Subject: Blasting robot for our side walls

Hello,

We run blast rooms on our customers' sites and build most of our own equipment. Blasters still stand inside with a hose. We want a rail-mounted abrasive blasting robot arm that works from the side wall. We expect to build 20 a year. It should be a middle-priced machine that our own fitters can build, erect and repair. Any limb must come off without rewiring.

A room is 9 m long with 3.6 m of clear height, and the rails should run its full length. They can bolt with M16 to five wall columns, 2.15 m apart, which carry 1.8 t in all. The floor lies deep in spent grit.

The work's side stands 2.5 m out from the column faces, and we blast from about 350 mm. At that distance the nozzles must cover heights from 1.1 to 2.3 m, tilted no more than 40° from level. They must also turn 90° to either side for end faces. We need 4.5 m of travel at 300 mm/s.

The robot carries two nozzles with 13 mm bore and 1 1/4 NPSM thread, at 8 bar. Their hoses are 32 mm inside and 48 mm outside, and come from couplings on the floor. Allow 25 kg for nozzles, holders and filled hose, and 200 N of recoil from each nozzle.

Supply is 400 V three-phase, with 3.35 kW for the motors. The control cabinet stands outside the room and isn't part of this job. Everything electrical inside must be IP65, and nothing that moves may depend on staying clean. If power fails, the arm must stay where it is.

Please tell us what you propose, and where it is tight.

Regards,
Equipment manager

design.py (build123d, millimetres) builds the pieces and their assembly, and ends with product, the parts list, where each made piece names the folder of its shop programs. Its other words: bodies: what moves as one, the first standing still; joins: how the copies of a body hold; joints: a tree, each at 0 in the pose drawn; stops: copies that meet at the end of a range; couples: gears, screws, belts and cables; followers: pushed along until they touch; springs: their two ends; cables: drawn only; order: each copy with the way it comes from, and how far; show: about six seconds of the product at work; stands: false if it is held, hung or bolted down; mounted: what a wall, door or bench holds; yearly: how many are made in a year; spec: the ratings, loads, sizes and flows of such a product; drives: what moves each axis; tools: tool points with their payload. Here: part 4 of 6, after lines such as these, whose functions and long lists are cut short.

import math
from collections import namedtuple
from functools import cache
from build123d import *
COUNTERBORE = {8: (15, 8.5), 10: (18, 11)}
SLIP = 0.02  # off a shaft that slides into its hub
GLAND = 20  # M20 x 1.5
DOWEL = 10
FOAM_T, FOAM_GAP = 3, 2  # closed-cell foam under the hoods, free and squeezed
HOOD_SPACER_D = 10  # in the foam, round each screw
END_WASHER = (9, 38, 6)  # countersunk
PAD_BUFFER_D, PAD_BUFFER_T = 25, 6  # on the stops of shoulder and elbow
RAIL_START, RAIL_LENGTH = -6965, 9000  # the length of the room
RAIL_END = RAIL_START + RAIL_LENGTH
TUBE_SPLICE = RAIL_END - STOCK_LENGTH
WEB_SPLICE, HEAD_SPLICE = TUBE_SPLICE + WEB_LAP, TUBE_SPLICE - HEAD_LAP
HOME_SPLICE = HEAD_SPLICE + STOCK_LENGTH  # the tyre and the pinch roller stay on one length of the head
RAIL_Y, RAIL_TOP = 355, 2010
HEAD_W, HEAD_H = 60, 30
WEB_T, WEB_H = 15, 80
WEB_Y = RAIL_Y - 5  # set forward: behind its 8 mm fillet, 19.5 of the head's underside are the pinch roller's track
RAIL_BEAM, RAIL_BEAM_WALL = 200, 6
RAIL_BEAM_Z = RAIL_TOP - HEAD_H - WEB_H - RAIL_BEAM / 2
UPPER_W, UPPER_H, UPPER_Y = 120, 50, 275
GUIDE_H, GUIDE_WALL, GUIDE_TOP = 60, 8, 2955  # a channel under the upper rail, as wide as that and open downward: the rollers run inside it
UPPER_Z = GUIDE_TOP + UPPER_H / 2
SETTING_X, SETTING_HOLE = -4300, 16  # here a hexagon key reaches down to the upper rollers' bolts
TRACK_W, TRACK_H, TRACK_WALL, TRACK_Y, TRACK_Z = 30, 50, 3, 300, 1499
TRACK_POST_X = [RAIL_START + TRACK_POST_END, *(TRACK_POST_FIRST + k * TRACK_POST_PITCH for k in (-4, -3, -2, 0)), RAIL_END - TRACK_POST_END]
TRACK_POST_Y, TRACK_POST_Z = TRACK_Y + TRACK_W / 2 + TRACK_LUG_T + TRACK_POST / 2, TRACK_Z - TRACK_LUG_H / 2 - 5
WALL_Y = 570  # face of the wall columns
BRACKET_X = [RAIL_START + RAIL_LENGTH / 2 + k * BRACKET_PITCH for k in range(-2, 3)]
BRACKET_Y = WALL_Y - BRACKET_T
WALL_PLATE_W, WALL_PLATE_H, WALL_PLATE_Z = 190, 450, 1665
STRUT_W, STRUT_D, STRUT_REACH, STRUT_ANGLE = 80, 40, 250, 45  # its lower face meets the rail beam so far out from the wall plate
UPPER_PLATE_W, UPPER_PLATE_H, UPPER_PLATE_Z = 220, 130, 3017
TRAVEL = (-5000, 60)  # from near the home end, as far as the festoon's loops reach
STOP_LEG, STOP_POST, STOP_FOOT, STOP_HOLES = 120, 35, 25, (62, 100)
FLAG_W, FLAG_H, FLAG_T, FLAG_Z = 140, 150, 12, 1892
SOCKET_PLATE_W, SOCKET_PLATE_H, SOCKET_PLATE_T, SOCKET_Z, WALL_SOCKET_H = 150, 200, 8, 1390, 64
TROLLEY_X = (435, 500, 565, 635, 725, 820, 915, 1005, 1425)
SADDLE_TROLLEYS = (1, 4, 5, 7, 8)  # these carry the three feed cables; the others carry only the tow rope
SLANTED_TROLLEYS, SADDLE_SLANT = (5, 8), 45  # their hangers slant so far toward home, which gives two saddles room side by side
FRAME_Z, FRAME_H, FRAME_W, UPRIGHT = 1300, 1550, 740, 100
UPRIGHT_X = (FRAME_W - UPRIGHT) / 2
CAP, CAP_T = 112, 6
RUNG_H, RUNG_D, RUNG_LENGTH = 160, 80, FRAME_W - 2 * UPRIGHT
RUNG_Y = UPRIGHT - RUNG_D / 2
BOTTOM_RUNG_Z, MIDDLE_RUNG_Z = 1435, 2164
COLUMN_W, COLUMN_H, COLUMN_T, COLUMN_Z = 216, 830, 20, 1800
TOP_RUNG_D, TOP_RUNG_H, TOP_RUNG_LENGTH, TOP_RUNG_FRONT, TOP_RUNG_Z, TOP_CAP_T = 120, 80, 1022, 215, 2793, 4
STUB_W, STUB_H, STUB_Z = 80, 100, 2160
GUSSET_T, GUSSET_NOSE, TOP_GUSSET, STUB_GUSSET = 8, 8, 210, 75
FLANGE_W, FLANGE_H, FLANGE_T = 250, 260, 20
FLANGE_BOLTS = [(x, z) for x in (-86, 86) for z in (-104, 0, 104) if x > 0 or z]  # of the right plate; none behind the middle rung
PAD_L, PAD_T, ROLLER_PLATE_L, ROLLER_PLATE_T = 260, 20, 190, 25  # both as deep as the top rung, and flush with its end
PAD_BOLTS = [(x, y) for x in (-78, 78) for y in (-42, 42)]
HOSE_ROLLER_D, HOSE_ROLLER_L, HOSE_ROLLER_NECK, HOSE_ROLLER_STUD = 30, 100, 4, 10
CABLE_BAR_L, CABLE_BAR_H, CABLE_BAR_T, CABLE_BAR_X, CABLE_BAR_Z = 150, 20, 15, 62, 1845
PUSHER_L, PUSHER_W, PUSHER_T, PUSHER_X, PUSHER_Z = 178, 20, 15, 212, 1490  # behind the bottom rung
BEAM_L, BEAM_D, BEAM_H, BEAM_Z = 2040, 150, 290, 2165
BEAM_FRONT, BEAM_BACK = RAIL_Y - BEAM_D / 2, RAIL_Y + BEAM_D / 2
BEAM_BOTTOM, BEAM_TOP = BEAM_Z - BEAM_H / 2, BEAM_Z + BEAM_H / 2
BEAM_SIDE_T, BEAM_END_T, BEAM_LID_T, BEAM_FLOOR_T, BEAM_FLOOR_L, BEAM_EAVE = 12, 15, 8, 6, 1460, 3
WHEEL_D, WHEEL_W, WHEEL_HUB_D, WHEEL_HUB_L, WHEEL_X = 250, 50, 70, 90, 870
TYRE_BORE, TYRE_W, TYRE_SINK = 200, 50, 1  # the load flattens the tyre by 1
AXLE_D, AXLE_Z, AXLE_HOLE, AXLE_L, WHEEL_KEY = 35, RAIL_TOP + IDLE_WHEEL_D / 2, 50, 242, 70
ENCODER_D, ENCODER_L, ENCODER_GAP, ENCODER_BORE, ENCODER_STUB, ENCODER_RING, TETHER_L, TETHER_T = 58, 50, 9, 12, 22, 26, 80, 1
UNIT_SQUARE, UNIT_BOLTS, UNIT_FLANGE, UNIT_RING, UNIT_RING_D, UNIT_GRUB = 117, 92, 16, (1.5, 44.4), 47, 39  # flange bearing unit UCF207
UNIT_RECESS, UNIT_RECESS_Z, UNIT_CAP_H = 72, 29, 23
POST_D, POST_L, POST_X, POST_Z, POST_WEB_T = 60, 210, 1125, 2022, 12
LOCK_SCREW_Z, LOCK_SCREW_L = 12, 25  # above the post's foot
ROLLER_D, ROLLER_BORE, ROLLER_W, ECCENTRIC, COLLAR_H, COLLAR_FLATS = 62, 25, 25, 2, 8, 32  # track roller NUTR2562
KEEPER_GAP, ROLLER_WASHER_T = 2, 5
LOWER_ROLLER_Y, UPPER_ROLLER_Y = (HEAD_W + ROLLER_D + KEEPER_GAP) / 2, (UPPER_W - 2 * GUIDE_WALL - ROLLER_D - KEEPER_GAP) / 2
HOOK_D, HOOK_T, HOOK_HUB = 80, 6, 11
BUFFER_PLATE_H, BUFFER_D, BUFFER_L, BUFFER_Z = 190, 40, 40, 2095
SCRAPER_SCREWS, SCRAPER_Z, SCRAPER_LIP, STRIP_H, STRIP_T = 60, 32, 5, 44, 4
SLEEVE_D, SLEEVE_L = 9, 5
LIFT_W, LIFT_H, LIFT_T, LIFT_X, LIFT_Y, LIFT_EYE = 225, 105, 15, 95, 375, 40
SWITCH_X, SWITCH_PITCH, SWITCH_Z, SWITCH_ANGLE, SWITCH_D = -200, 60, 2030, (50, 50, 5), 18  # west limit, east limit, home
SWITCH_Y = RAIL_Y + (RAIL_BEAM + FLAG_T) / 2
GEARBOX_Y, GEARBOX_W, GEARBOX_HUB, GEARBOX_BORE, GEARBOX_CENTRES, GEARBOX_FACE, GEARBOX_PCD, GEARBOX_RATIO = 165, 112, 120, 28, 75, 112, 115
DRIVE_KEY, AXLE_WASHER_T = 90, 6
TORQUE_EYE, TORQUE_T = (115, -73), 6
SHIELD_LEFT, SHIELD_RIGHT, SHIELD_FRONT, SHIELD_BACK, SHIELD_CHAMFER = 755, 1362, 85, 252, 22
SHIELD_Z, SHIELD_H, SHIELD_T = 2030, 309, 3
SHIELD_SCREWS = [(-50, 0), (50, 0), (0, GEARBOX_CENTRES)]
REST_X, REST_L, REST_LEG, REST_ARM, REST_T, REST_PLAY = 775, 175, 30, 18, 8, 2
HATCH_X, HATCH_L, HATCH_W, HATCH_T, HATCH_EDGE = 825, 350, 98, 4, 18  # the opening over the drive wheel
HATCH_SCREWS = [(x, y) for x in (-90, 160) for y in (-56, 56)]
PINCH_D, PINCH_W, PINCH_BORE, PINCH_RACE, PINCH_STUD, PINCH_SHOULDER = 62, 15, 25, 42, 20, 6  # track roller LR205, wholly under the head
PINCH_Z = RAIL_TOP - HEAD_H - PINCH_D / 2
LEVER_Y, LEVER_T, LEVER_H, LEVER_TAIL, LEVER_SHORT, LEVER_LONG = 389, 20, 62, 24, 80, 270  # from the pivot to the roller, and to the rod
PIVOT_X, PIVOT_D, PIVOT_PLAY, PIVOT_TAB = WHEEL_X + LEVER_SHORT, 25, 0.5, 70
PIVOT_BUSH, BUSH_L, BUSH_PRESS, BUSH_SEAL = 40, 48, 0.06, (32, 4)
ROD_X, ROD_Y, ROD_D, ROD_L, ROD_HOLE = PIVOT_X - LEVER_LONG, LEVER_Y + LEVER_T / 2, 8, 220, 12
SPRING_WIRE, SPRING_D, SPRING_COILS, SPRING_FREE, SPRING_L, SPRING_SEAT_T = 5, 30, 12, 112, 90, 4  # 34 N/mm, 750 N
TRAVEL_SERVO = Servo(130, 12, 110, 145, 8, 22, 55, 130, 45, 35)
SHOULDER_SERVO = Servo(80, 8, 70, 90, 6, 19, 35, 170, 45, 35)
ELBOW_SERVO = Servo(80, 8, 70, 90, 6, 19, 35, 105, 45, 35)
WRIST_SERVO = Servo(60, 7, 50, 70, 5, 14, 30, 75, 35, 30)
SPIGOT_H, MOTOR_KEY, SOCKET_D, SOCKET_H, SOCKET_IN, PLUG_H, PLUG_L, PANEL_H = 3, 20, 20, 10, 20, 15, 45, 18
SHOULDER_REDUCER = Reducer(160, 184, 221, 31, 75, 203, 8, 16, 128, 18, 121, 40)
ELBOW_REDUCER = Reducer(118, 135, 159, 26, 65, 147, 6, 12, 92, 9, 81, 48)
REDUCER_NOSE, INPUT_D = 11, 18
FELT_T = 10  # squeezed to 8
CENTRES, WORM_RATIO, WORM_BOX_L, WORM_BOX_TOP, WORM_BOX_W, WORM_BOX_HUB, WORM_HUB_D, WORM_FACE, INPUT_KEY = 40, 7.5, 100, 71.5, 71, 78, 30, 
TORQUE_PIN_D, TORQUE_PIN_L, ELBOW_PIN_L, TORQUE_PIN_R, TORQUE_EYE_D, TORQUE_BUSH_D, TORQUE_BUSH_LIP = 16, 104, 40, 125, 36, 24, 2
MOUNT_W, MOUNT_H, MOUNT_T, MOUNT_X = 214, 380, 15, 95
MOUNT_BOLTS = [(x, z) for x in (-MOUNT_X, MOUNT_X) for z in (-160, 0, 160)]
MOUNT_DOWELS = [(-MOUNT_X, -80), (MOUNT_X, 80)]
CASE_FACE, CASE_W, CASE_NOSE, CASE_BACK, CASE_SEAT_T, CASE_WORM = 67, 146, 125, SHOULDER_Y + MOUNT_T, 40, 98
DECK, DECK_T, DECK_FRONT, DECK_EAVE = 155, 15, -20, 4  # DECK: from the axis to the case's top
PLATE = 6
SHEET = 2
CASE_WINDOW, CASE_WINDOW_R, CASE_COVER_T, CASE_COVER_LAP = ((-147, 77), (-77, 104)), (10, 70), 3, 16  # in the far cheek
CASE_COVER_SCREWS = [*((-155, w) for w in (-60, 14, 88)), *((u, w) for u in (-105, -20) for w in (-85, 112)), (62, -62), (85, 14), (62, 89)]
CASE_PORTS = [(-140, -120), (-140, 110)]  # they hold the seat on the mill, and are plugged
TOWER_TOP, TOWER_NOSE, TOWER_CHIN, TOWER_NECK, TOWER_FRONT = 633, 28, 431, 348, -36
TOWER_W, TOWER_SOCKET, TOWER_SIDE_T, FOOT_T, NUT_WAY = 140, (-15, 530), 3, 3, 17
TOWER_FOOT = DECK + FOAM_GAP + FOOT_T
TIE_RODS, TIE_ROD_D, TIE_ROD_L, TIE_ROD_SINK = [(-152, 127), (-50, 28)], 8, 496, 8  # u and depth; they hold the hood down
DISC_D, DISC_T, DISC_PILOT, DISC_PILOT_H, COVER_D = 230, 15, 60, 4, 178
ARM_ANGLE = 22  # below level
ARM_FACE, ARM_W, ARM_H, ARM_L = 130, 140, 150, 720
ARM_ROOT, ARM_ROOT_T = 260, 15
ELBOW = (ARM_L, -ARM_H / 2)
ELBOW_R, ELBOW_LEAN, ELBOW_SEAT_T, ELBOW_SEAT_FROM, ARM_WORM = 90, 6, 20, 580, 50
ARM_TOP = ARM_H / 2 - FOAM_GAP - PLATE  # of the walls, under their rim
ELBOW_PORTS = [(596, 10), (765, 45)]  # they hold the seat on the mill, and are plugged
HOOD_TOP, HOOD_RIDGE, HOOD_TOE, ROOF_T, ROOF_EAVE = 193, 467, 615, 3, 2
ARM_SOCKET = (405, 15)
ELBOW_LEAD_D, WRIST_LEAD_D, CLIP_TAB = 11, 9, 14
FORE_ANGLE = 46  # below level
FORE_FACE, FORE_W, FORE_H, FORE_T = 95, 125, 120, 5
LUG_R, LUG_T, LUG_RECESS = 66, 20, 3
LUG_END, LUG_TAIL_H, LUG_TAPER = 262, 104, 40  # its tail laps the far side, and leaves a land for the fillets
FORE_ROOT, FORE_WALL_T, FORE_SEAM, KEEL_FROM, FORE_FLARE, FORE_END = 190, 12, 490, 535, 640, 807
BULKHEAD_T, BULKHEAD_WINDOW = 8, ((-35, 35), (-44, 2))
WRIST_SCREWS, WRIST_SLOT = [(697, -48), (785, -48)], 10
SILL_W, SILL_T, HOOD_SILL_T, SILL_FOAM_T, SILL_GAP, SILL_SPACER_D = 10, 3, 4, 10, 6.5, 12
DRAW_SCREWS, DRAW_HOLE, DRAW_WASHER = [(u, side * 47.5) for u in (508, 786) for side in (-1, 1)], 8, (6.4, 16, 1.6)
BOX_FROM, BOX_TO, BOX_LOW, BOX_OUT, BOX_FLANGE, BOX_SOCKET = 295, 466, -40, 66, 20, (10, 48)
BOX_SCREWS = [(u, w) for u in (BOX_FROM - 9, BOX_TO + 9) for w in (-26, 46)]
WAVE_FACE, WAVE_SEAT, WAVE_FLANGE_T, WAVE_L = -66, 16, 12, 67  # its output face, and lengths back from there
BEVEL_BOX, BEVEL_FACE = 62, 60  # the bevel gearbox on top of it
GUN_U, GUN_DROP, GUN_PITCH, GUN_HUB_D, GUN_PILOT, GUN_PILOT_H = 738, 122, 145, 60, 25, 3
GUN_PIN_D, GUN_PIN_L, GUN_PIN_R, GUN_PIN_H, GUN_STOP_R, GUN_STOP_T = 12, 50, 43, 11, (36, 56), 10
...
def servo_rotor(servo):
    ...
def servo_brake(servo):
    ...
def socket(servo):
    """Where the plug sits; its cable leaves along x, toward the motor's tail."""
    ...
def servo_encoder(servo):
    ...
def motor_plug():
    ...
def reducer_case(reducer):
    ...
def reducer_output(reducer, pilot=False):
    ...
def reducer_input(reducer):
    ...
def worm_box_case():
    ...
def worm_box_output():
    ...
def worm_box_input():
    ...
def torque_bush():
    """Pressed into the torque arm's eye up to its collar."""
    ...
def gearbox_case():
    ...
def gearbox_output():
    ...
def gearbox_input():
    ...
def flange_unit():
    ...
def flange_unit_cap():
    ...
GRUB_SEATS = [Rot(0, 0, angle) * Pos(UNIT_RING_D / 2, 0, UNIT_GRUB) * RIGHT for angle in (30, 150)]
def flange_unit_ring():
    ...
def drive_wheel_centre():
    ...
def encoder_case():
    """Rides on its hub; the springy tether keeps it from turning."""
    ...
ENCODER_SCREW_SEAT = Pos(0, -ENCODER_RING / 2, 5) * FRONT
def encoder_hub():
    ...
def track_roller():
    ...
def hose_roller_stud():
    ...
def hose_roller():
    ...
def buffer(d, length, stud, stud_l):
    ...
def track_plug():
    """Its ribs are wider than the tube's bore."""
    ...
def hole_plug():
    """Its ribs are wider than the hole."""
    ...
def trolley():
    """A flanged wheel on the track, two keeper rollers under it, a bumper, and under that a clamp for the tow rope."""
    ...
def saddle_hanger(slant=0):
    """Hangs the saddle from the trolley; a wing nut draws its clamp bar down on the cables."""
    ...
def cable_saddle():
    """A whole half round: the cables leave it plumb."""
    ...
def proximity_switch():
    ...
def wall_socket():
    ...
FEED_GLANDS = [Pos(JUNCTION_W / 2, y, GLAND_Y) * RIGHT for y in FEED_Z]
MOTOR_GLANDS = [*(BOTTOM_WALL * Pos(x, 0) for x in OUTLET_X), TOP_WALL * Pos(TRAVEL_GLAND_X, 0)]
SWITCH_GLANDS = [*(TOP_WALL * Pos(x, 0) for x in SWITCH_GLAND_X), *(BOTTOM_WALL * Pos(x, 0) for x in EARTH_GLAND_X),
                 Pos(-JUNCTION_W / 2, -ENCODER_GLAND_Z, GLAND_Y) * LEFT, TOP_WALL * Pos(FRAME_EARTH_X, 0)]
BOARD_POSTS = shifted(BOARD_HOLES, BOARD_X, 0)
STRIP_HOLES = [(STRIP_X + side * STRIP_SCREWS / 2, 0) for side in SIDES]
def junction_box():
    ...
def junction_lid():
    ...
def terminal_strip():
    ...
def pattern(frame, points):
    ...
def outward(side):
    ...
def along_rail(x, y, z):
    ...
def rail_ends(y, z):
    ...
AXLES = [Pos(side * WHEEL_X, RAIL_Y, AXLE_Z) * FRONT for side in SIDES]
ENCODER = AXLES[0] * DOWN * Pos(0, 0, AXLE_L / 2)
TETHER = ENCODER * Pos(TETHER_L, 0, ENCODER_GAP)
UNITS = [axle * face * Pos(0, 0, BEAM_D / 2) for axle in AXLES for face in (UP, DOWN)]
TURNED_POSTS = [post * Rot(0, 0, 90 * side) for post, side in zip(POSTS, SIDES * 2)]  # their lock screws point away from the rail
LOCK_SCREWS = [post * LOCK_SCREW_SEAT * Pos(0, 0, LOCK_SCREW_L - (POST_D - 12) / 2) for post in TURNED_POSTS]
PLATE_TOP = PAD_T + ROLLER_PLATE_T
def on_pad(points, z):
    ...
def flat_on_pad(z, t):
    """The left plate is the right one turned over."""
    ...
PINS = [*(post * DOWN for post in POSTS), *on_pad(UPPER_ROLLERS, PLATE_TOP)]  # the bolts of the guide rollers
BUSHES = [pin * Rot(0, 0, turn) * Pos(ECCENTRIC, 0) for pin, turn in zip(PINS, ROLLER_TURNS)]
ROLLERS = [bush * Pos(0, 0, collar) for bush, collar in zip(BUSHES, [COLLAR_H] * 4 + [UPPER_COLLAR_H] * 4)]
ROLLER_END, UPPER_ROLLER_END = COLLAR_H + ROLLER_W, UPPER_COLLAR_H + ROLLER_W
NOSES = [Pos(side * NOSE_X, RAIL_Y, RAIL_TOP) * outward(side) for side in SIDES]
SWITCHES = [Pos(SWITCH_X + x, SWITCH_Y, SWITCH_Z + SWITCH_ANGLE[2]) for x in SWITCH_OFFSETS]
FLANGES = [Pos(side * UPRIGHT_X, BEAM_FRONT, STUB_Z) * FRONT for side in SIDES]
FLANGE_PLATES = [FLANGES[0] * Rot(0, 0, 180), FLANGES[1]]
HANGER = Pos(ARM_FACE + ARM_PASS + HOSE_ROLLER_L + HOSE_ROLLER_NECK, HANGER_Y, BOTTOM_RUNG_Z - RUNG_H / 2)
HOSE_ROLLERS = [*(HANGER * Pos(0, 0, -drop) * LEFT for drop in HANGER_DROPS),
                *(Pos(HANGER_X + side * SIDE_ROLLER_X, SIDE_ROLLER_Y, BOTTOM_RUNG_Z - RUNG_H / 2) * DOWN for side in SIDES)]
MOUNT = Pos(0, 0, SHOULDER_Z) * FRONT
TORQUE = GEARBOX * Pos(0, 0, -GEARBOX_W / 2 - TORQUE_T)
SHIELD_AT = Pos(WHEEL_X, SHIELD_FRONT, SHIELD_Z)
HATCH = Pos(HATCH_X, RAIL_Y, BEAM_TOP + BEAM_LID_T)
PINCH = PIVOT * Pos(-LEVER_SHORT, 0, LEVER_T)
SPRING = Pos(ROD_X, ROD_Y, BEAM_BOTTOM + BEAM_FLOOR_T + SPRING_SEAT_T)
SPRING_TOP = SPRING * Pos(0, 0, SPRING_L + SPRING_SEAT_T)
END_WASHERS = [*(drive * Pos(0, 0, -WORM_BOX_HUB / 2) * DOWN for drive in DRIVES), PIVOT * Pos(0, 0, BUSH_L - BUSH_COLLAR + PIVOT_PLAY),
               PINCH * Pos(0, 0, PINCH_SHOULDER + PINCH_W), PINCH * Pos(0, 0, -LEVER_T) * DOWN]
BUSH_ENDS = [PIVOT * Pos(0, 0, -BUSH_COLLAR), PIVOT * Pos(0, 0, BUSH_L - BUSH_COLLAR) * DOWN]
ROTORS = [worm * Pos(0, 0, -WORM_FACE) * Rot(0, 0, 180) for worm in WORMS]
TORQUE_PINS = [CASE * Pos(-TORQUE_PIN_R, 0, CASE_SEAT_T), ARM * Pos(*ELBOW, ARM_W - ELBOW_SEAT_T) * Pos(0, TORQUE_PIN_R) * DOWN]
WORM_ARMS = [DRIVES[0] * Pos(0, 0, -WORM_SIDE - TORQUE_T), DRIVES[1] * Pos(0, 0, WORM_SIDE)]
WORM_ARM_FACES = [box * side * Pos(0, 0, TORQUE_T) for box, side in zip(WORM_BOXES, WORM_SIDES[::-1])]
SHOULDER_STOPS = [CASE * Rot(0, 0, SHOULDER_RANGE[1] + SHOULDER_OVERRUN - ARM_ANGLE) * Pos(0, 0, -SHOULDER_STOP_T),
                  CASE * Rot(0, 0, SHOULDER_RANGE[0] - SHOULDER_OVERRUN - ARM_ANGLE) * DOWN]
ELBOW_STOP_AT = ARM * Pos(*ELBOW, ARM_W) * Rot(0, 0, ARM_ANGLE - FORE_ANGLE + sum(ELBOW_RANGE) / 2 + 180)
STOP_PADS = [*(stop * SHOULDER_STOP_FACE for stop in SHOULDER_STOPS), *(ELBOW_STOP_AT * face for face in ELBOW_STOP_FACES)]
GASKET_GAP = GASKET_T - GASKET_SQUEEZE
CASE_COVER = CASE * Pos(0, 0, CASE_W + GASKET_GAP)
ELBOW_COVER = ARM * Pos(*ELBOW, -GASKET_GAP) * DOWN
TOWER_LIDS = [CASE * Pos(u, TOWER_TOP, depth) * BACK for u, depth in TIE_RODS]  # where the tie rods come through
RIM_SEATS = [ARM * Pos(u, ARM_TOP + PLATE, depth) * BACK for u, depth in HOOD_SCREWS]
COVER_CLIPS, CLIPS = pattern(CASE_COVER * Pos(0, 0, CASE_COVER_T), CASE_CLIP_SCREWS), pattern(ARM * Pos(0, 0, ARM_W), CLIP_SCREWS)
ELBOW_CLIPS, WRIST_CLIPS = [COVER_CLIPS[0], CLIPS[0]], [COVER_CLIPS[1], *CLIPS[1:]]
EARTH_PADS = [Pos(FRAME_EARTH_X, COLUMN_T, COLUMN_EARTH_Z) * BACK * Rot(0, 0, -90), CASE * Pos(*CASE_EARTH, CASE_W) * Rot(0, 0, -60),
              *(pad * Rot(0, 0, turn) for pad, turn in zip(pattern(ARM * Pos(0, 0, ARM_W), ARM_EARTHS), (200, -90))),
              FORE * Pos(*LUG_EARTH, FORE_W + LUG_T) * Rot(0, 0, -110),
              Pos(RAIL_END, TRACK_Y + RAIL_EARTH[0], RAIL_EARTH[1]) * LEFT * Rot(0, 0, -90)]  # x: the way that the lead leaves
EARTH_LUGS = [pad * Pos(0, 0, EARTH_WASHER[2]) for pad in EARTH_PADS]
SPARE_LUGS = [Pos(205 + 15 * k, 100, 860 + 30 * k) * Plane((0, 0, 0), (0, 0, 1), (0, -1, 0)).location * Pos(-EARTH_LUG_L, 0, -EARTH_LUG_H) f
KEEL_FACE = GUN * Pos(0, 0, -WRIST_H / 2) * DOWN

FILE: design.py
GUARD_FACE = KEEL_FACE * Pos(0, 0, GUARD_T)
DRAW_SEATS = [FORE * Pos(u, w, FORE_W / 2 - across) * FRONT for (u, across), w in zip(DRAW_SCREWS, DRAW_W)]
YOKE = APEX * Plane((0, -GUN_DROP, 0), (0, 0, -1), (1, 0, 0)).location
NOZZLES = [YOKE * Pos(side * GUN_PITCH / 2, 0, HOLDER_END - GUN_U) for side in SIDES]
PLUG_BOX_FACE = FORE_W + GASKET_GAP
PANELS = [CASE * Pos(*TOWER_SOCKET, TOWER_W + SHEET) * Rot(0, 0, -65), ARM * Pos(*ARM_SOCKET, ARM_W) * Rot(0, 0, 180),
          FORE * Pos(BOX_FROM, BOX_SOCKET[0], PLUG_BOX_FACE + BOX_SOCKET[1]) * LEFT]
PLUGS = [TRAVEL_MOTOR * socket(TRAVEL_SERVO) * Rot(0, 0, 180), SHOULDER_MOTOR * socket(SHOULDER_SERVO), ELBOW_MOTOR * socket(ELBOW_SERVO),
         WRIST_MOTOR * socket(WRIST_SERVO), *(panel * Pos(0, 0, PANEL_H) for panel in PANELS)]
CLEAT = JUNCTION * Pos(CLEAT_X, 0)
WALL_SOCKET = Pos(RAIL_END, TRACK_Y, SOCKET_Z) * LEFT
TROLLEYS = [Pos(x, TRACK_Y, TRACK_Z) for x in TROLLEY_X]
PLUMB_TROLLEYS = [k for k in SADDLE_TROLLEYS if k not in SLANTED_TROLLEYS]
SADDLE_X = {k: TROLLEY_X[k - 1] + SADDLE_SLANT * (k in SLANTED_TROLLEYS) for k in SADDLE_TROLLEYS}
STRUTS = [Pos(x, BRACKET_Y - STRUT_REACH, RAIL_BEAM_Z - RAIL_BEAM / 2) * Rot(90 - STRUT_ANGLE, 0, 0) * Pos(0, STRUT_D / 2, -STRUT_L) for x in BRACKET_X]
CLAWS = [Pos(sum(TRAVEL) / 2, CLAW_Y + side * CLAW_PITCH / 2, CLAW_D / 2) * LEFT for side in SIDES]


# All screws but those in the junction box go in with thread lock, which also seals those that reach into a closed room.
SCREWS = {  # name: size, and where each copy bears
    "Stop bolt": ("ISO4017 M12x45", [Pos(x, RAIL_Y, RAIL_TOP + STOP_FOOT) for x in STOP_BOLT_X]),
    "Socket screw": ("ISO4762 M5x16", pattern(WALL_SOCKET * Pos(0, 0, 8), SOCKET_HOLES)),
    "Flange bolt": ("ISO4017 M12x35", [place for flange in FLANGE_PLATES for place in pattern(flange * Pos(0, 0, FLANGE_T), FLANGE_BOLTS)]),
    "Encoder set screw": ("ISO4026 M4x6", [ENCODER * ENCODER_SCREW_SEAT * Pos(0, 0, (ENCODER_BORE - SLIP - ENCODER_RING) / 2 + 6)]),
    "Tether screw": ("ISO4762 M6x12", [TETHER * Pos(0, 0, TETHER_T)]),
    "Unit bolt": ("ISO4017 M12x30", [place for unit in UNITS for place in pattern(unit * Pos(0, 0, UNIT_FLANGE), square_of(UNIT_BOLTS))]),
    "Axle set screw": ("ISO4026 M8x8", [unit * seat * Pos(0, 0, (AXLE_D - SLIP - UNIT_RING_D) / 2 + 8) for unit in UNITS for seat in GRUB_SEATS]),
    "Pad bolt": ("ISO4017 M10x40", on_pad(PAD_BOLTS, PLATE_TOP)),
    "Lower roller bolt": ("ISO4017 M12x70", [pin * Pos(0, 0, ROLLER_END + HOOK_HUB + HOOK_T) for pin in PINS[:4]]),

    "Upper roller bolt": ("ISO4762 M12x70", [pin * Pos(0, 0, UPPER_ROLLER_END + ROLLER_WASHER_T) for pin in PINS[4:]]),
    "Scraper screw": ("ISO4762 M6x20", [place for nose in NOSES for place in pattern(nose * Pos(0, 0, SLEEVE_L + STRIP_T), SCRAPER_HOLES)]),
    "Hatch screw": ("ISO7380 M6x12", pattern(HATCH * Pos(0, 0, HATCH_T), HATCH_SCREWS)),
    "Pinch rod": (f"ROD M{ROD_D}x{ROD_L}", [Pos(ROD_X, ROD_Y, PINCH_Z - LEVER_TAIL / 2 + ROD_L)]),
    "Torque arm bolt": ("ISO4017 M8x16", pattern(TORQUE * DOWN, TORQUE_BOLTS)),
    "Torque post bolt with thread lock": ("ISO4017 M12x25", [TORQUE * Pos(*TORQUE_EYE, TORQUE_T)]),
    "Axle bolt with thread lock": ("ISO4017 M10x25", [GEARBOX * Pos(0, 0, GEARBOX_HUB / 2 + AXLE_WASHER_T)]),
    "Travel motor screw": ("ISO4762 M8x25", pattern(TRAVEL_MOTOR * Pos(0, 0, -TRAVEL_SERVO.flange) * DOWN, servo_bolts(TRAVEL_SERVO))),
    "Shield screw": ("ISO7380 M8x35", pattern(GEARBOX * Pos(0, 0, GEARBOX_Y - SHIELD_FRONT), SHIELD_SCREWS)),
    "Box screw": ("ISO4762 M5x12", pattern(JUNCTION * Pos(0, 0, JUNCTION_FOOT_T), JUNCTION_FEET)),
    "Board screw": ("ISO7045 M3x8", pattern(JUNCTION * Pos(0, 0, BOARD_LIFT + BOARD_T), BOARD_POSTS)),
    "Strip screw": ("ISO4762 M4x10", pattern(JUNCTION * Pos(0, 0, STRIP_LIFT + 4.5), STRIP_HOLES)),
    "Lid screw": ("ISO4762 M4x12", pattern(JUNCTION * Pos(0, 0, JUNCTION_D + JUNCTION_LID), LID_SCREWS)),
    "Cleat screw": ("ISO4762 M6x75", pattern(CLEAT * Pos(0, 0, GLAND_Y + CLEAT_CAP), [(0, y) for y in CLEAT_SCREWS])),
    "Mount screw": ("ISO4762 M12x35", pattern(MOUNT * Pos(0, 0, MOUNT_T), MOUNT_BOLTS)),
    "End bolt with thread lock": ("ISO10642 M8x20", [washer * Pos(0, 0, END_WASHER[2]) for washer in END_WASHERS]),
    "Torque pin screw": ("ISO4762 M8x45", [TORQUE_PINS[0] * DOWN * Pos(0, 0, CASE_SEAT_T - COUNTERBORE[8][1])]),
    "Elbow torque pin screw": ("ISO4762 M8x25", [TORQUE_PINS[1] * DOWN * Pos(0, 0, ELBOW_SEAT_T - COUNTERBORE[8][1])]),
    "Worm torque arm screw": ("ISO7380 M6x12", [place for face in WORM_ARM_FACES for place in pattern(face, WORM_SIDE_BOLTS)]),
    "Motor screw": ("ISO4762 M6x20", [place for rotor in ROTORS for place in pattern(rotor * Pos(0, 0, -ELBOW_SERVO.flange) * DOWN, servo_bolts(ELBOW_SERVO))]),
    "Shoulder reducer screw": ("ISO4762 M8x35", pattern(SHOULDER_OUT * Pos(0, 0, -REDUCER_NOSE), reducer_bolts(SHOULDER_REDUCER))),
    "Disc screw": ("ISO4762 M8x20", pattern(DISC * Pos(0, 0, DISC_T - COUNTERBORE[8][1]), output_bolts(SHOULDER_REDUCER))),
    "Hub screw": ("ISO4762 M10x35", pattern(ARM * Pos(0, 0, COUNTERBORE[10][1]) * DOWN, HUB_SCREWS)),
    "Shoulder cover screw": ("ISO7380 M6x10", pattern(CASE_COVER * Pos(0, 0, CASE_COVER_T), CASE_COVER_SCREWS)),
    "Shoulder hood screw": ("ISO7380 M5x10", [spot * DOWN for spot in pattern(CASE * Pos(0, 0, -TOWER_SIDE_T), TOWER_SCREWS)]),
    "Tie rod": (f"ROD M{TIE_ROD_D}x{TIE_ROD_L}", [lid * Pos(0, 0, DECK - TIE_ROD_SINK + TIE_ROD_L - TOWER_TOP) for lid in TOWER_LIDS]),
    "Seat plug": ("ISO4026 M10x10", [*(port * DOWN for port in pattern(CASE, CASE_PORTS)), *pattern(ARM * Pos(0, 0, ARM_W), ELBOW_PORTS)]),
    "Elbow cover bolt": ("ISO4017 M8x12", pattern(ELBOW_COVER * Pos(0, 0, SHEET), ELBOW_COVER_BOLTS)),
    "Elbow reducer screw": ("ISO4762 M6x25", pattern(ELBOW_OUT * Pos(0, 0, -REDUCER_NOSE), reducer_bolts(ELBOW_REDUCER))),
    "Arm hood screw": ("ISO7380 M5x12", [seat * Pos(0, 0, FOAM_GAP + ROOF_T) for seat in RIM_SEATS]),
    "Clip screw": ("ISO7380 M5x8", [clip * Pos(0, 0, 2) for clip in (*COVER_CLIPS, *CLIPS)]),
    "Earth screw": (f"ISO4017 M{EARTH_SCREW}x8", [lug * Pos(0, 0, EARTH_LUG_T) for lug in EARTH_LUGS]),
    "Lug screw": ("ISO4762 M8x30", pattern(FORE * Pos(0, 0, FORE_W + LUG_T), output_bolts(ELBOW_REDUCER))),
    "Wrist motor screw": ("ISO4762 M5x16", pattern(WRIST_MOTOR * Pos(0, 0, -WRIST_SERVO.flange) * DOWN, servo_bolts(WRIST_SERVO))),
    "Wrist reducer screw": ("ISO4762 M5x20", pattern(WAVE * Pos(0, 0, -WAVE_SEAT - WAVE_FLANGE_T) * DOWN, WAVE_BOLTS)),
    "Bevel gearbox screw": ("ISO4762 M5x70", pattern(BEVEL * Pos(0, 0, BEVEL_BOX / 2), servo_bolts(WRIST_SERVO))),
    "Gun stop screw": ("ISO7380 M5x25", pattern(GUARD_FACE * Pos(0, 0, GUN_STOP_T), WRIST_SEAT_SCREWS[:3])),
    "Wrist seat screw": ("ISO7380 M5x16", pattern(GUARD_FACE, WRIST_SEAT_SCREWS[3:])),
    "Yoke screw": ("ISO4762 M8x90", pattern(GUN * Pos(0, 0, -GUN_DROP - YOKE_H / 2) * DOWN, WAVE_OUT_BOLTS)),
    "Clamp screw": ("ISO4762 M6x20", [YOKE * Pos(side * YOKE_SCREW, -YOKE_EAR_H / 2) * FRONT for side in SIDES]),
    "Hose screw": ("TAPPING 4.8x13", [mouth * seat for mouth in (*(holder * HOLDER_MOUTH for holder in NOZZLES), *(claw * DOWN for claw in CLAWS))
                                      for seat in HOSE_SCREW_SEATS]),
    "Plug box screw": ("ISO7380 M5x10", pattern(FORE * Pos(0, 0, PLUG_BOX_FACE + SHEET), BOX_SCREWS)),
    "Wrist hood screw": ("ISO7380 M5x8", [spot * DOWN for spot in pattern(FORE * Pos(0, 0, -SHEET), WRIST_SCREWS)]),
    "Wrist draw screw": ("ISO4017 M6x110", [seat * Pos(0, 0, DRAW_WASHER[2]) for seat in DRAW_SEATS]),
}


def set_out(places, piece):
    return [place * piece for place in places]


def screws(name):
    return set_out(SCREWS[name][1], screw(SCREWS[name][0]))


if __name__ == "__main__":
    assembly = Compound(children=[
        along_rail(TUBE_SPLICE, RAIL_Y, RAIL_BEAM_Z) * make_rail_beam(),  # Rail beam-1
        along_rail(RAIL_START, RAIL_Y, RAIL_BEAM_Z) * make_rail_beam_extension(),  # Rail beam extension-1
        along_rail(WEB_SPLICE, WEB_Y, RAIL_TOP - HEAD_H - WEB_H / 2) * make_rail_web(),  # Rail web-1
        along_rail(RAIL_START, WEB_Y, RAIL_TOP - HEAD_H - WEB_H / 2) * make_rail_web_extension(),  # Rail web extension-1
        along_rail(HEAD_SPLICE, RAIL_Y, RAIL_TOP - HEAD_H / 2) * make_rail_head(),  # Rail head-1
        along_rail(RAIL_START, RAIL_Y, RAIL_TOP - HEAD_H / 2) * make_rail_head_extension(),  # Rail head extension-1
        along_rail(HOME_SPLICE, RAIL_Y, RAIL_TOP - HEAD_H / 2) * make_rail_head_end(),  # Rail head end-1
        along_rail(TUBE_SPLICE, UPPER_Y, UPPER_Z) * make_upper_rail(),  # Upper rail-1
        along_rail(RAIL_START, UPPER_Y, UPPER_Z) * make_upper_rail_extension(),  # Upper rail extension-1
        along_rail(WEB_SPLICE, UPPER_Y, GUIDE_TOP) * Rot(0, 0, 180) * make_guide_channel(),  # Guide channel-1
        along_rail(RAIL_START, UPPER_Y, GUIDE_TOP) * Rot(0, 0, 180) * make_guide_channel_extension(),  # Guide channel extension-1
        *set_out([Pos(SETTING_X, UPPER_Y + side * UPPER_ROLLER_Y, GUIDE_TOP + UPPER_H) for side in SIDES], hole_plug()),  # Hole plug
        along_rail(TUBE_SPLICE, TRACK_Y, TRACK_Z) * make_festoon_track(),  # Festoon track-1
        along_rail(RAIL_START, TRACK_Y, TRACK_Z) * make_festoon_track_extension(),  # Festoon track extension-1
        *set_out([Pos(x, TRACK_POST_Y, TRACK_POST_Z) for x in TRACK_POST_X], make_track_post()),  # Track post
        *set_out([Pos(x, TRACK_Y + TRACK_W / 2, TRACK_Z) * BACK for x in TRACK_POST_X], make_track_lug()),  # Track lug
        *set_out(rail_ends(RAIL_Y, RAIL_BEAM_Z), make_rail_beam_cap()),  # Rail beam cap
        *set_out(rail_ends(UPPER_Y, UPPER_Z), make_upper_rail_cap()),  # Upper rail cap
        rail_ends(TRACK_Y, TRACK_Z)[0] * track_plug(),  # Track plug-1
        *set_out([Pos(x, WALL_Y, WALL_PLATE_Z) * FRONT for x in BRACKET_X], make_wall_plate()),  # Wall plate
        *set_out(STRUTS, make_rail_strut()),  # Rail strut
        *set_out([Pos(x, BRACKET_Y, RAIL_BEAM_Z) * FRONT for x in BRACKET_X], make_rail_stub()),  # Rail stub
        *set_out([Pos(x, WALL_Y, UPPER_PLATE_Z) * FRONT for x in BRACKET_X], make_upper_wall_plate()),  # Upper wall plate
        *set_out([Pos(x, BRACKET_Y, UPPER_Z) * FRONT for x in BRACKET_X], make_upper_rail_stub()),  # Upper rail stub
        *set_out([Pos(x, RAIL_Y + side * HEAD_W / 2, RAIL_TOP) * Rot(0, 0, 90 - 90 * side) * FRONT for x, side in zip(STOP_X, SIDES)], make_end_stop()),  # End stop
        *screws("Stop bolt"),  # Stop bolt
        *set_out([Pos(x, SWITCH_Y + FLAG_T / 2, FLAG_Z) * FRONT for x in FLAG_X], make_switch_flag()),  # Switch flag
        Pos(RAIL_END, TRACK_Y, SOCKET_PLATE_Z) * RIGHT * make_socket_plate(),  # Socket plate-1
        WALL_SOCKET * wall_socket(),  # Wall socket-1
        *screws("Socket screw"),  # Socket screw
        *set_out(TROLLEYS, trolley()),  # Cable trolley
        *set_out([TROLLEYS[k - 1] for k in PLUMB_TROLLEYS], saddle_hanger()),  # Saddle hanger
        *set_out([TROLLEYS[k - 1] for k in SLANTED_TROLLEYS], saddle_hanger(SADDLE_SLANT)),  # Slanted saddle hanger
        *set_out([Pos(x, TRACK_Y, TRACK_Z) for x in SADDLE_X.values()], cable_saddle()),  # Cable saddle

        *set_out([Pos(side * UPRIGHT_X, UPRIGHT / 2, FRAME_Z + CAP_T) for side in SIDES], make_upright()),  # Upright
        *set_out([Pos(side * UPRIGHT_X, UPRIGHT / 2, z) for z in (FRAME_Z, FRAME_Z + FRAME_H - CAP_T) for side in SIDES], make_upright_cap()),  # Upright cap
        Pos(-RUNG_LENGTH / 2, RUNG_Y, MIDDLE_RUNG_Z) * RIGHT * make_middle_rung(),  # Middle rung-1
        Pos(-RUNG_LENGTH / 2, RUNG_Y, BOTTOM_RUNG_Z) * RIGHT * make_bottom_rung(),  # Bottom rung-1
        Pos(0, COLUMN_T, COLUMN_Z) * FRONT * make_column(),  # Column-1
        Pos(-TOP_RUNG_LENGTH / 2, TOP_RUNG_FRONT + TOP_RUNG_D / 2, TOP_RUNG_Z) * RIGHT * make_top_rung(),  # Top rung-1
        *set_out([Pos(side * TOP_RUNG_LENGTH / 2, TOP_RUNG_FRONT + TOP_RUNG_D / 2, TOP_RUNG_Z) * outward(side) for side in SIDES], make_top_rung_cap()),  # Top rung cap
        *set_out([Pos(side * UPRIGHT_X, UPRIGHT, TOP_RUNG_Z) * BACK for side in SIDES], make_top_stub()),  # Top stub
        *set_out([Pos(side * UPRIGHT_X + GUSSET_T / 2, UPRIGHT, TOP_RUNG_Z - TOP_RUNG_H / 2) * RIGHT * DOWN for side in SIDES], make_top_gusset()),  # Top gusset
        *set_out([Pos(side * UPRIGHT_X, UPRIGHT, STUB_Z) * BACK for side in SIDES], make_beam_stub()),  # Beam stub
        *set_out(FLANGE_PLATES, make_flange_plate()),  # Flange plate
        *set_out([flange * Rot(0, 0, turn) * Pos(-GUSSET_T / 2, STUB_H / 2, FLANGE_T) * RIGHT for turn in (0, 180) for flange in FLANGES], make_gusset()),  # Gusset
        *set_out(flat_on_pad(0, PAD_T), make_roller_pad()),  # Roller pad
        *set_out(flat_on_pad(PAD_T, ROLLER_PLATE_T), make_roller_plate()),  # Roller plate
        *screws("Pad bolt"),  # Pad bolt
        HANGER * RIGHT * make_hose_hanger(),  # Hose hanger-1
        *set_out(HOSE_ROLLERS, hose_roller_stud()),  # Hose roller stud
        *set_out([stud * Pos(0, 0, HOSE_ROLLER_NECK) for stud in HOSE_ROLLERS], hose_roller()),  # Hose roller
        Pos(CABLE_BAR_X, COLUMN_T + CABLE_BAR_L / 2, CABLE_BAR_Z) * RIGHT * make_cable_bar(),  # Cable bar-1
        Pos(PUSHER_X, UPRIGHT + PUSHER_L / 2, PUSHER_Z) * make_trolley_pusher(),  # Trolley pusher-1
        *screws("Flange bolt"),  # Flange bolt

        Pos(0, BEAM_FRONT + BEAM_SIDE_T, BEAM_Z) * FRONT * make_beam_front(),  # Beam front-1
        Pos(0, BEAM_BACK, BEAM_Z) * FRONT * make_beam_back(),  # Beam back-1
        Pos(0, RAIL_Y, BEAM_TOP) * make_beam_lid(),  # Beam lid-1
        HATCH * make_wheel_hatch(),  # Wheel hatch-1
        *screws("Hatch screw"),  # Hatch screw
        Pos(0, RAIL_Y, BEAM_BOTTOM) * make_beam_floor(),  # Beam floor-1
        *set_out([Pos(side * (BEAM_L / 2 - BEAM_END_T), RAIL_Y, BEAM_Z) * outward(side) for side in SIDES], make_beam_end()),  # Beam end
        *set_out(TURNED_POSTS, make_roller_post()),  # Roller post
        *set_out([Pos(x * (BEAM_L + POST_WEB_L) / 2, RAIL_Y + y * LOWER_ROLLER_Y + POST_WEB_T / 2, POST_MIDDLE) * FRONT for x in SIDES for y in SIDES], make_post_web()),  # Post web
        *set_out([nose * Pos(0, 0, -POST_WEB_T) for nose in NOSES], make_buffer_plate()),  # Buffer plate
        *set_out([Pos(side * BEAM_L / 2, RAIL_Y, POST_MIDDLE + BUFFER_PLATE_H / 2) * Rot(0, 0, 90 - 90 * side) for side in SIDES], make_nose_cover()),  # Nose cover
        *set_out([nose * Pos(0, BUFFER_Z - RAIL_TOP) for nose in NOSES], buffer(BUFFER_D, BUFFER_L, 8, 10)),  # Buffer
        *set_out(NOSES, make_scraper()),  # Scraper
        *set_out([place for nose in NOSES for place in pattern(nose, SCRAPER_HOLES)], ring(6.4, SLEEVE_D, SLEEVE_L)),  # Scraper sleeve
        *set_out([nose * Pos(0, 0, SLEEVE_L) for nose in NOSES], make_scraper_strip()),  # Scraper strip
        *screws("Scraper screw"),  # Scraper screw
        Pos(LIFT_X, LIFT_Y + LIFT_T, BEAM_TOP + BEAM_LID_T + LIFT_H / 2) * FRONT * make_lifting_plate(),  # Lifting plate-1
        *set_out([Pos(LIFT_X + x, LIFT_Y, BEAM_TOP + BEAM_LID_T) * LEFT for x in (-50, 100)], make_gusset()),  # Gusset
        Pos(SWITCH_X - SWITCH_BRACKET_L / 2, BEAM_BACK, SWITCH_Z) * RIGHT * make_switch_bracket(),  # Switch bracket-1
        *set_out(SWITCHES, proximity_switch()),  # Travel switch
        *set_out([switch * Pos(0, 0, -SWITCH_ANGLE[2] - 4) for switch in SWITCHES], lock_nut(SWITCH_D, 24, 4)),  # Switch nut

        AXLES[0] * make_wheel(),  # Wheel-1
        AXLES[0] * DOWN * make_idle_axle(),  # Idle axle-1
        TETHER * DOWN * make_encoder_post(),  # Encoder post-1
        ENCODER * encoder_case(),  # Position encoder case-1
        ENCODER * encoder_hub(),  # Position encoder hub-1
        *screws("Encoder set screw"),  # Encoder set screw
        *screws("Tether screw"),  # Tether screw
        AXLES[1] * drive_wheel_centre(),  # Drive wheel centre-1
        AXLES[1] * Pos(0, 0, -TYRE_W / 2) * ring(TYRE_BORE, WHEEL_D, TYRE_W),  # Drive wheel tyre-1
        AXLES[1] * make_drive_axle(),  # Drive axle-1
        *set_out(AXLES, key(AXLE_D, WHEEL_KEY)),  # Wheel key
        *set_out([unit * Pos(0, 0, UNIT_RING[0] - WHEEL_SPACER_L) for unit in UNITS], make_wheel_spacer()),  # Wheel spacer
        *set_out(UNITS, flange_unit()),  # Axle bearing housing
        *set_out(UNITS, flange_unit_ring()),  # Axle bearing inner ring
        *screws("Axle set screw"),  # Axle set screw
        *set_out([unit * Pos(0, 0, UNIT_RECESS_Z) for unit in (UNITS[0], UNITS[3])], flange_unit_cap()),  # Axle bearing cap
        *screws("Unit bolt"),  # Unit bolt
        *set_out(BUSHES[:4], make_eccentric_bush()),  # Eccentric bush
        *set_out(BUSHES[4:], make_upper_eccentric_bush()),  # Upper eccentric bush
        *set_out(ROLLERS, ring(ROLLER_BORE, 40, ROLLER_W, 0.6)),  # Guide roller inner ring
        *set_out(ROLLERS, track_roller()),  # Guide roller
        *set_out([pin * Pos(0, 0, ROLLER_END) for pin in PINS[:4]], make_hook_disc()),  # Hook disc
        *set_out([pin * Pos(0, 0, UPPER_ROLLER_END) for pin in PINS[4:]], ring(13, 35, ROLLER_WASHER_T)),  # Roller washer
        *screws("Lower roller bolt"),  # Lower roller bolt
        *set_out(LOCK_SCREWS, screw(f"ISO4017 M8x{LOCK_SCREW_L}")),  # Roller lock screw
        *screws("Upper roller bolt"),  # Upper roller bolt
        END_WASHERS[2] * DOWN * make_lever_pivot(),  # Lever pivot-1
        PIVOT * make_pinch_lever(),  # Pinch lever-1
        PIVOT * make_lever_bush(),  # Lever bush-1
        *set_out([end * Pos(0, 0, BUSH_SEAL[1]) * DOWN for end in BUSH_ENDS], lip_seal(PIVOT_D, *BUSH_SEAL)),  # Lever seal
        PINCH * make_pinch_roller_stud(),  # Pinch roller stud-1
        PINCH * Pos(0, 0, PINCH_SHOULDER) * ring(PINCH_RACE, PINCH_D, PINCH_W, 0.6),  # Pinch roller-1
        PINCH * Pos(0, 0, PINCH_SHOULDER) * ring(PINCH_BORE, PINCH_RACE, PINCH_W, 0.6),  # Pinch roller inner ring-1
        *screws("Pinch rod"),  # Pinch rod
        SPRING * make_pinch_spring(),  # Pinch spring-1

        *set_out([SPRING * Pos(0, 0, -SPRING_SEAT_T), SPRING_TOP * DOWN], make_spring_seat()),  # Spring seat
        SPRING_TOP * ring(*WASHER),  # Rod washer-1
        *set_out([SPRING_TOP * Pos(0, 0, WASHER[2] + k * NUT[2]) for k in range(2)], lock_nut(*NUT)),  # Rod nut

        GEARBOX * gearbox_case(),  # Travel gearbox case-1
        GEARBOX * gearbox_output(),  # Travel gearbox output-1
        TRAVEL_MOTOR * gearbox_input(),  # Travel gearbox input-1
        GEARBOX * key(GEARBOX_BORE, DRIVE_KEY),  # Drive key-1
        GEARBOX * Pos(0, 0, GEARBOX_HUB / 2) * ring(11, 40, AXLE_WASHER_T),  # Axle washer-1
        *screws("Axle bolt with thread lock"),  # Axle bolt with thread lock
        TORQUE * make_torque_arm(),  # Torque arm-1
        TORQUE * Pos(*TORQUE_EYE) * DOWN * make_torque_post(),  # Torque post-1
        *screws("Torque arm bolt"),  # Torque arm bolt
        *screws("Torque post bolt with thread lock"),  # Torque post bolt with thread lock
        TRAVEL_MOTOR * servo_stator(TRAVEL_SERVO),  # Travel stator-1
        TRAVEL_MOTOR * servo_rotor(TRAVEL_SERVO),  # Travel rotor-1
        TRAVEL_MOTOR * servo_brake(TRAVEL_SERVO),  # Travel brake-1
        TRAVEL_MOTOR * servo_encoder(TRAVEL_SERVO),  # Travel encoder-1
        *screws("Travel motor screw"),  # Travel motor screw
        *set_out(PLUGS, motor_plug()),  # Motor plug
        SHIELD_AT * make_shield(),  # Shield-1
        *set_out([SHIELD_AT * Pos(0, 0, z) for z in (-SHIELD_T, SHIELD_H)], make_shield_lid()),  # Shield lid
        *set_out(pattern(GEARBOX * Pos(0, 0, GEARBOX_W / 2), SHIELD_SCREWS), make_shield_boss()),  # Shield boss
        *screws("Shield screw"),  # Shield screw
        *set_out([Pos(x + REST_T / 2, BEAM_FRONT, REST_Z) * LEFT for x in (REST_X, POST_X)], make_shield_rest()),  # Shield rest

        JUNCTION * junction_box(),  # Junction box-1
        JUNCTION * Pos(0, 0, JUNCTION_D) * junction_lid(),  # Junction lid-1
        JUNCTION * Pos(BOARD_X, 0, BOARD_LIFT) * make_junction_board(),  # Junction board-1
        JUNCTION * Pos(STRIP_X, 0, STRIP_LIFT) * terminal_strip(),  # Terminal strip-1
        *screws("Box screw"),  # Box screw
        *screws("Board screw"),  # Board screw
        *screws("Strip screw"),  # Strip screw
        *screws("Lid screw"),  # Lid screw
        *set_out([JUNCTION * seat for seat in FEED_GLANDS], gland(25)),  # Feed gland
        *set_out([JUNCTION * seat for seat in SWITCH_GLANDS], gland(12)),  # Switch gland
        *set_out([JUNCTION * seat for seat in MOTOR_GLANDS], gland(GLAND)),  # Motor gland
        CLEAT * cable_cleat(0, GLAND_Y),  # Cleat base-1
        CLEAT * cable_cleat(GLAND_Y, GLAND_Y + CLEAT_CAP),  # Cleat cap-1
        *screws("Cleat screw"),  # Cleat screw
        *set_out(PANELS, panel_socket()),  # Panel socket
        *set_out([panel * Pos(0, 0, -SHEET - 5) for panel in PANELS[::2]], lock_nut(GLAND, 24, 5)),  # Socket nut
        *set_out(EARTH_PADS, ring(*EARTH_WASHER)),  # Earth washer
        *set_out([*EARTH_LUGS, *SPARE_LUGS], earth_lug()),  # Earth lug
        *screws("Earth screw"),  # Earth screw

        MOUNT * make_mount_plate(),  # Mount plate-1
        *screws("Mount screw"),  # Mount screw
        *set_out(pattern(MOUNT * Pos(0, 0, MOUNT_T - 30), MOUNT_DOWELS), ring(0, DOWEL, 30, 1)),  # Mount dowel
        CASE * make_shoulder_seat(),  # Shoulder seat-1
        CASE * Pos(0, 0, CASE_SEAT_T) * make_shoulder_wrap(),  # Shoulder wrap-1
        CASE * Pos(0, 0, CASE_W - PLATE) * make_shoulder_cheek(),  # Shoulder cheek-1
        CASE * Pos(0, DECK) * FRONT * make_shoulder_deck(),  # Shoulder deck-1
        *set_out(SHOULDER_STOPS, make_shoulder_stop()),  # Shoulder stop
        *set_out(STOP_PADS, buffer(PAD_BUFFER_D, PAD_BUFFER_T, 6, 7)),  # Stop buffer
        CASE * Pos(0, 0, CASE_W) * make_shoulder_cover_gasket(),  # Shoulder cover gasket-1
        CASE_COVER * make_shoulder_cover(),  # Shoulder cover-1
        *screws("Shoulder cover screw"),  # Shoulder cover screw
        CASE * Pos(0, DECK + FOAM_T) * FRONT * make_shoulder_hood_gasket(),  # Shoulder hood gasket-1
        CASE * Pos(0, TOWER_FOOT) * FRONT * make_shoulder_hood_foot(),  # Shoulder hood foot-1
        CASE * Pos(0, 0, -TOWER_SIDE_T) * make_shoulder_hood_near_side(),  # Shoulder hood near side-1
        CASE * Pos(0, 0, FOAM_GAP - FOAM_T) * make_shoulder_side_gasket(),  # Shoulder side gasket-1
        CASE * Pos(0, 0, TOWER_W) * make_shoulder_hood_far_side(),  # Shoulder hood far side-1
        CASE * Pos(0, 0, TOWER_SHEETS) * make_shoulder_hood_front(),  # Shoulder hood front-1
        CASE * Pos(0, 0, TOWER_SHEETS) * make_shoulder_hood_back(),  # Shoulder hood back-1
        CASE * Pos(0, 0, FOAM_GAP) * make_shoulder_hood_flange(),  # Shoulder hood flange-1
        *screws("Shoulder hood screw"),  # Shoulder hood screw
        *screws("Tie rod"),  # Tie rod
        *set_out([lid * Pos(0, 0, z) for z in (-SHEET - NUT[2], WASHER[2]) for lid in TOWER_LIDS], lock_nut(*NUT)),  # Tie rod nut
        *set_out(TOWER_LIDS, ring(*WASHER)),  # Sealing washer
        CASE * Pos(0, 0, -FELT_T) * make_shoulder_dust_ring(),  # Shoulder dust ring-1
        SHOULDER_OUT * reducer_case(SHOULDER_REDUCER),  # Shoulder reducer case-1
        DISC * reducer_output(SHOULDER_REDUCER, pilot=True),  # Shoulder reducer output-1
        SHOULDER_DRIVE * reducer_input(SHOULDER_REDUCER),  # Shoulder reducer input-1
        SHOULDER_OUT * Pos(0, 0, -REDUCER_NOSE - 8) * lip_seal(SHOULDER_REDUCER.output, SHOULDER_REDUCER.output + 10, 8),  # Shoulder seal-1
        *screws("Shoulder reducer screw"),  # Shoulder reducer screw
        DISC * make_output_disc(),  # Output disc-1
        *screws("Disc screw"),  # Disc screw
        SHOULDER_OUT * Pos(0, 0, DISC_T) * make_hub_cover(),  # Hub cover-1
        SHOULDER_MOTOR * servo_stator(SHOULDER_SERVO),  # Shoulder stator-1
        ROTORS[0] * servo_rotor(SHOULDER_SERVO),  # Shoulder rotor-1
        SHOULDER_MOTOR * servo_brake(SHOULDER_SERVO),  # Shoulder brake-1
        SHOULDER_MOTOR * servo_encoder(SHOULDER_SERVO),  # Shoulder encoder-1

        *set_out(WORM_BOXES, worm_box_case()),  # Arm gearbox case
        *set_out(DRIVES, worm_box_output()),  # Arm gearbox output
        *set_out(ROTORS, worm_box_input()),  # Arm gearbox input
        *set_out(WORM_ARMS, make_worm_torque_arm()),  # Worm torque arm
        *screws("Worm torque arm screw"),  # Worm torque arm screw
        *set_out([arm * Pos(0, TORQUE_PIN_R) for arm in WORM_ARMS], torque_bush()),  # Arm gearbox bush
        TORQUE_PINS[0] * make_torque_pin(),  # Torque pin-1
        TORQUE_PINS[1] * make_elbow_torque_pin(),  # Elbow torque pin-1
        *screws("Elbow torque pin screw"),  # Elbow torque pin screw
        *screws("Torque pin screw"),  # Torque pin screw
        *set_out(DRIVES, key(INPUT_D, INPUT_KEY)),  # Input key
        *set_out(END_WASHERS, end_washer()),  # End washer
        *screws("End bolt with thread lock"),  # End bolt with thread lock
        *screws("Motor screw"),  # Motor screw

        ARM * make_hub_ring(),  # Hub ring-1
        ARM * make_hub_neck(),  # Hub neck-1
        *screws("Seat plug"),  # Seat plug
        *screws("Hub screw"),  # Hub screw
        ARM * make_arm_near_cheek(),  # Arm near cheek-1
        ARM * Pos(0, 0, ARM_W - PLATE) * make_arm_far_cheek(),  # Arm far cheek-1
        ARM * Pos(0, 0, ARM_W - ELBOW_SEAT_T) * make_elbow_seat(),  # Elbow seat-1
        ARM * Pos(0, 0, PLATE) * make_elbow_wrap(),  # Elbow wrap-1
        ARM * Pos(0, PLATE - ARM_H / 2) * FRONT * make_arm_floor(),  # Arm floor-1
        ARM * Pos(ARM_ROOT, -ARM_H / 2, ARM_W / 2) * RIGHT * make_arm_root_plate(),  # Arm root plate-1
        ARM * Pos(0, ARM_TOP + PLATE) * FRONT * make_arm_rim(),  # Arm rim-1
        ELBOW_STOP_AT * make_elbow_stop(),  # Elbow stop-1
        ARM * Pos(*ELBOW) * DOWN * make_elbow_cover_gasket(),  # Elbow cover gasket-1
        ELBOW_COVER * make_elbow_cover(),  # Elbow cover-1
        *screws("Elbow cover bolt"),  # Elbow cover bolt
        *set_out(WRIST_CLIPS, cable_clip(WRIST_LEAD_D)),  # Cable clip
        *set_out(ELBOW_CLIPS, cable_clip(ELBOW_LEAD_D)),  # Wide cable clip
        *screws("Clip screw"),  # Clip screw
        ARM * Pos(0, ARM_TOP + PLATE + FOAM_T) * FRONT * make_arm_hood_gasket(),  # Arm hood gasket-1
        *set_out([*RIM_SEATS, *pattern(CASE, TOWER_SCREWS)], ring(5.3, HOOD_SPACER_D, FOAM_GAP)),  # Hood spacer
        ARM * Pos(0, ROOF_TOP) * FRONT * make_elbow_roof(),  # Elbow roof-1
        *set_out([ARM * Pos(0, 0, depth) for depth in (0, ARM_W - SHEET)], make_arm_hood_side()),  # Arm hood side
        ARM * Pos(0, 0, SHEET) * make_arm_hood_top(),  # Arm hood top-1
        *screws("Arm hood screw"),  # Arm hood screw
        ELBOW_OUT * reducer_case(ELBOW_REDUCER),  # Elbow reducer case-1
        ELBOW_OUT * Rot(0, 0, ARM_ANGLE - FORE_ANGLE) * reducer_output(ELBOW_REDUCER),  # Elbow reducer output-1
        ELBOW_DRIVE * reducer_input(ELBOW_REDUCER),  # Elbow reducer input-1
        ELBOW_OUT * Pos(0, 0, -REDUCER_NOSE - 8) * lip_seal(ELBOW_REDUCER.output, ELBOW_REDUCER.output + 10, 8),  # Elbow seal-1
        ELBOW_OUT * Pos(0, 0, -LUG_RECESS - FELT_T) * make_elbow_dust_ring(),  # Elbow dust ring-1
        *screws("Elbow reducer screw"),  # Elbow reducer screw
        ELBOW_MOTOR * servo_stator(ELBOW_SERVO),  # Elbow stator-1
        ROTORS[1] * servo_rotor(ELBOW_SERVO),  # Elbow rotor-1
        ELBOW_MOTOR * servo_brake(ELBOW_SERVO),  # Elbow brake-1
        ELBOW_MOTOR * servo_encoder(ELBOW_SERVO),  # Elbow encoder-1

        FORE * Pos(0, 0, FORE_W) * make_elbow_lug(),  # Elbow lug-1
        *screws("Lug screw"),  # Lug screw
        FORE * make_forearm_near_side(),  # Forearm near side-1
        FORE * Pos(0, 0, FORE_W - FORE_T) * make_forearm_far_side(),  # Forearm far side-1
        FORE * Pos(0, 0, FORE_T) * make_forearm_floor(),  # Forearm floor-1
        FORE * Pos(0, FORE_H / 2) * FRONT * make_forearm_roof(),  # Forearm roof-1
        FORE * Pos(FORE_ROOT, 0, FORE_W / 2) * RIGHT * make_forearm_root_plate(),  # Forearm root plate-1
        *set_out([FORE * Pos(u - BULKHEAD_T, 0, FORE_W / 2) * Rot(0, 90, 0) for u in (FORE_SEAM, LUG_END + BULKHEAD_T / 2)], make_forearm_bulkhead()),  # Forearm bulkhead
        FORE * Pos(NOSE_U - FORE_T, WRIST_FLOOR, FORE_W / 2) * RIGHT * make_forearm_nose(),  # Forearm nose-1
        SILL * make_wrist_sill(),  # Wrist sill-1
        SILL * Pos(0, 0, SILL_T + SILL_GAP) * make_wrist_hood_sill(),  # Wrist hood sill-1
        *set_out(pattern(SILL * Pos(0, 0, SILL_T), DRAW_SCREWS), ring(6.4, SILL_SPACER_D, SILL_GAP)),  # Sill spacer
        *set_out(DRAW_SEATS, ring(*DRAW_WASHER)),  # Draw screw washer
        *screws("Wrist draw screw"),  # Wrist draw screw
        SILL * Pos(0, 0, SILL_T) * make_wrist_hood_gasket(),  # Wrist hood gasket-1
        FORE * Pos(0, 0, FORE_W) * make_plug_box_gasket(),  # Plug box gasket-1
        FORE * Pos(0, PLUG_BOX_TOP, PLUG_BOX_FACE) * FRONT * make_plug_box(),  # Plug box-1
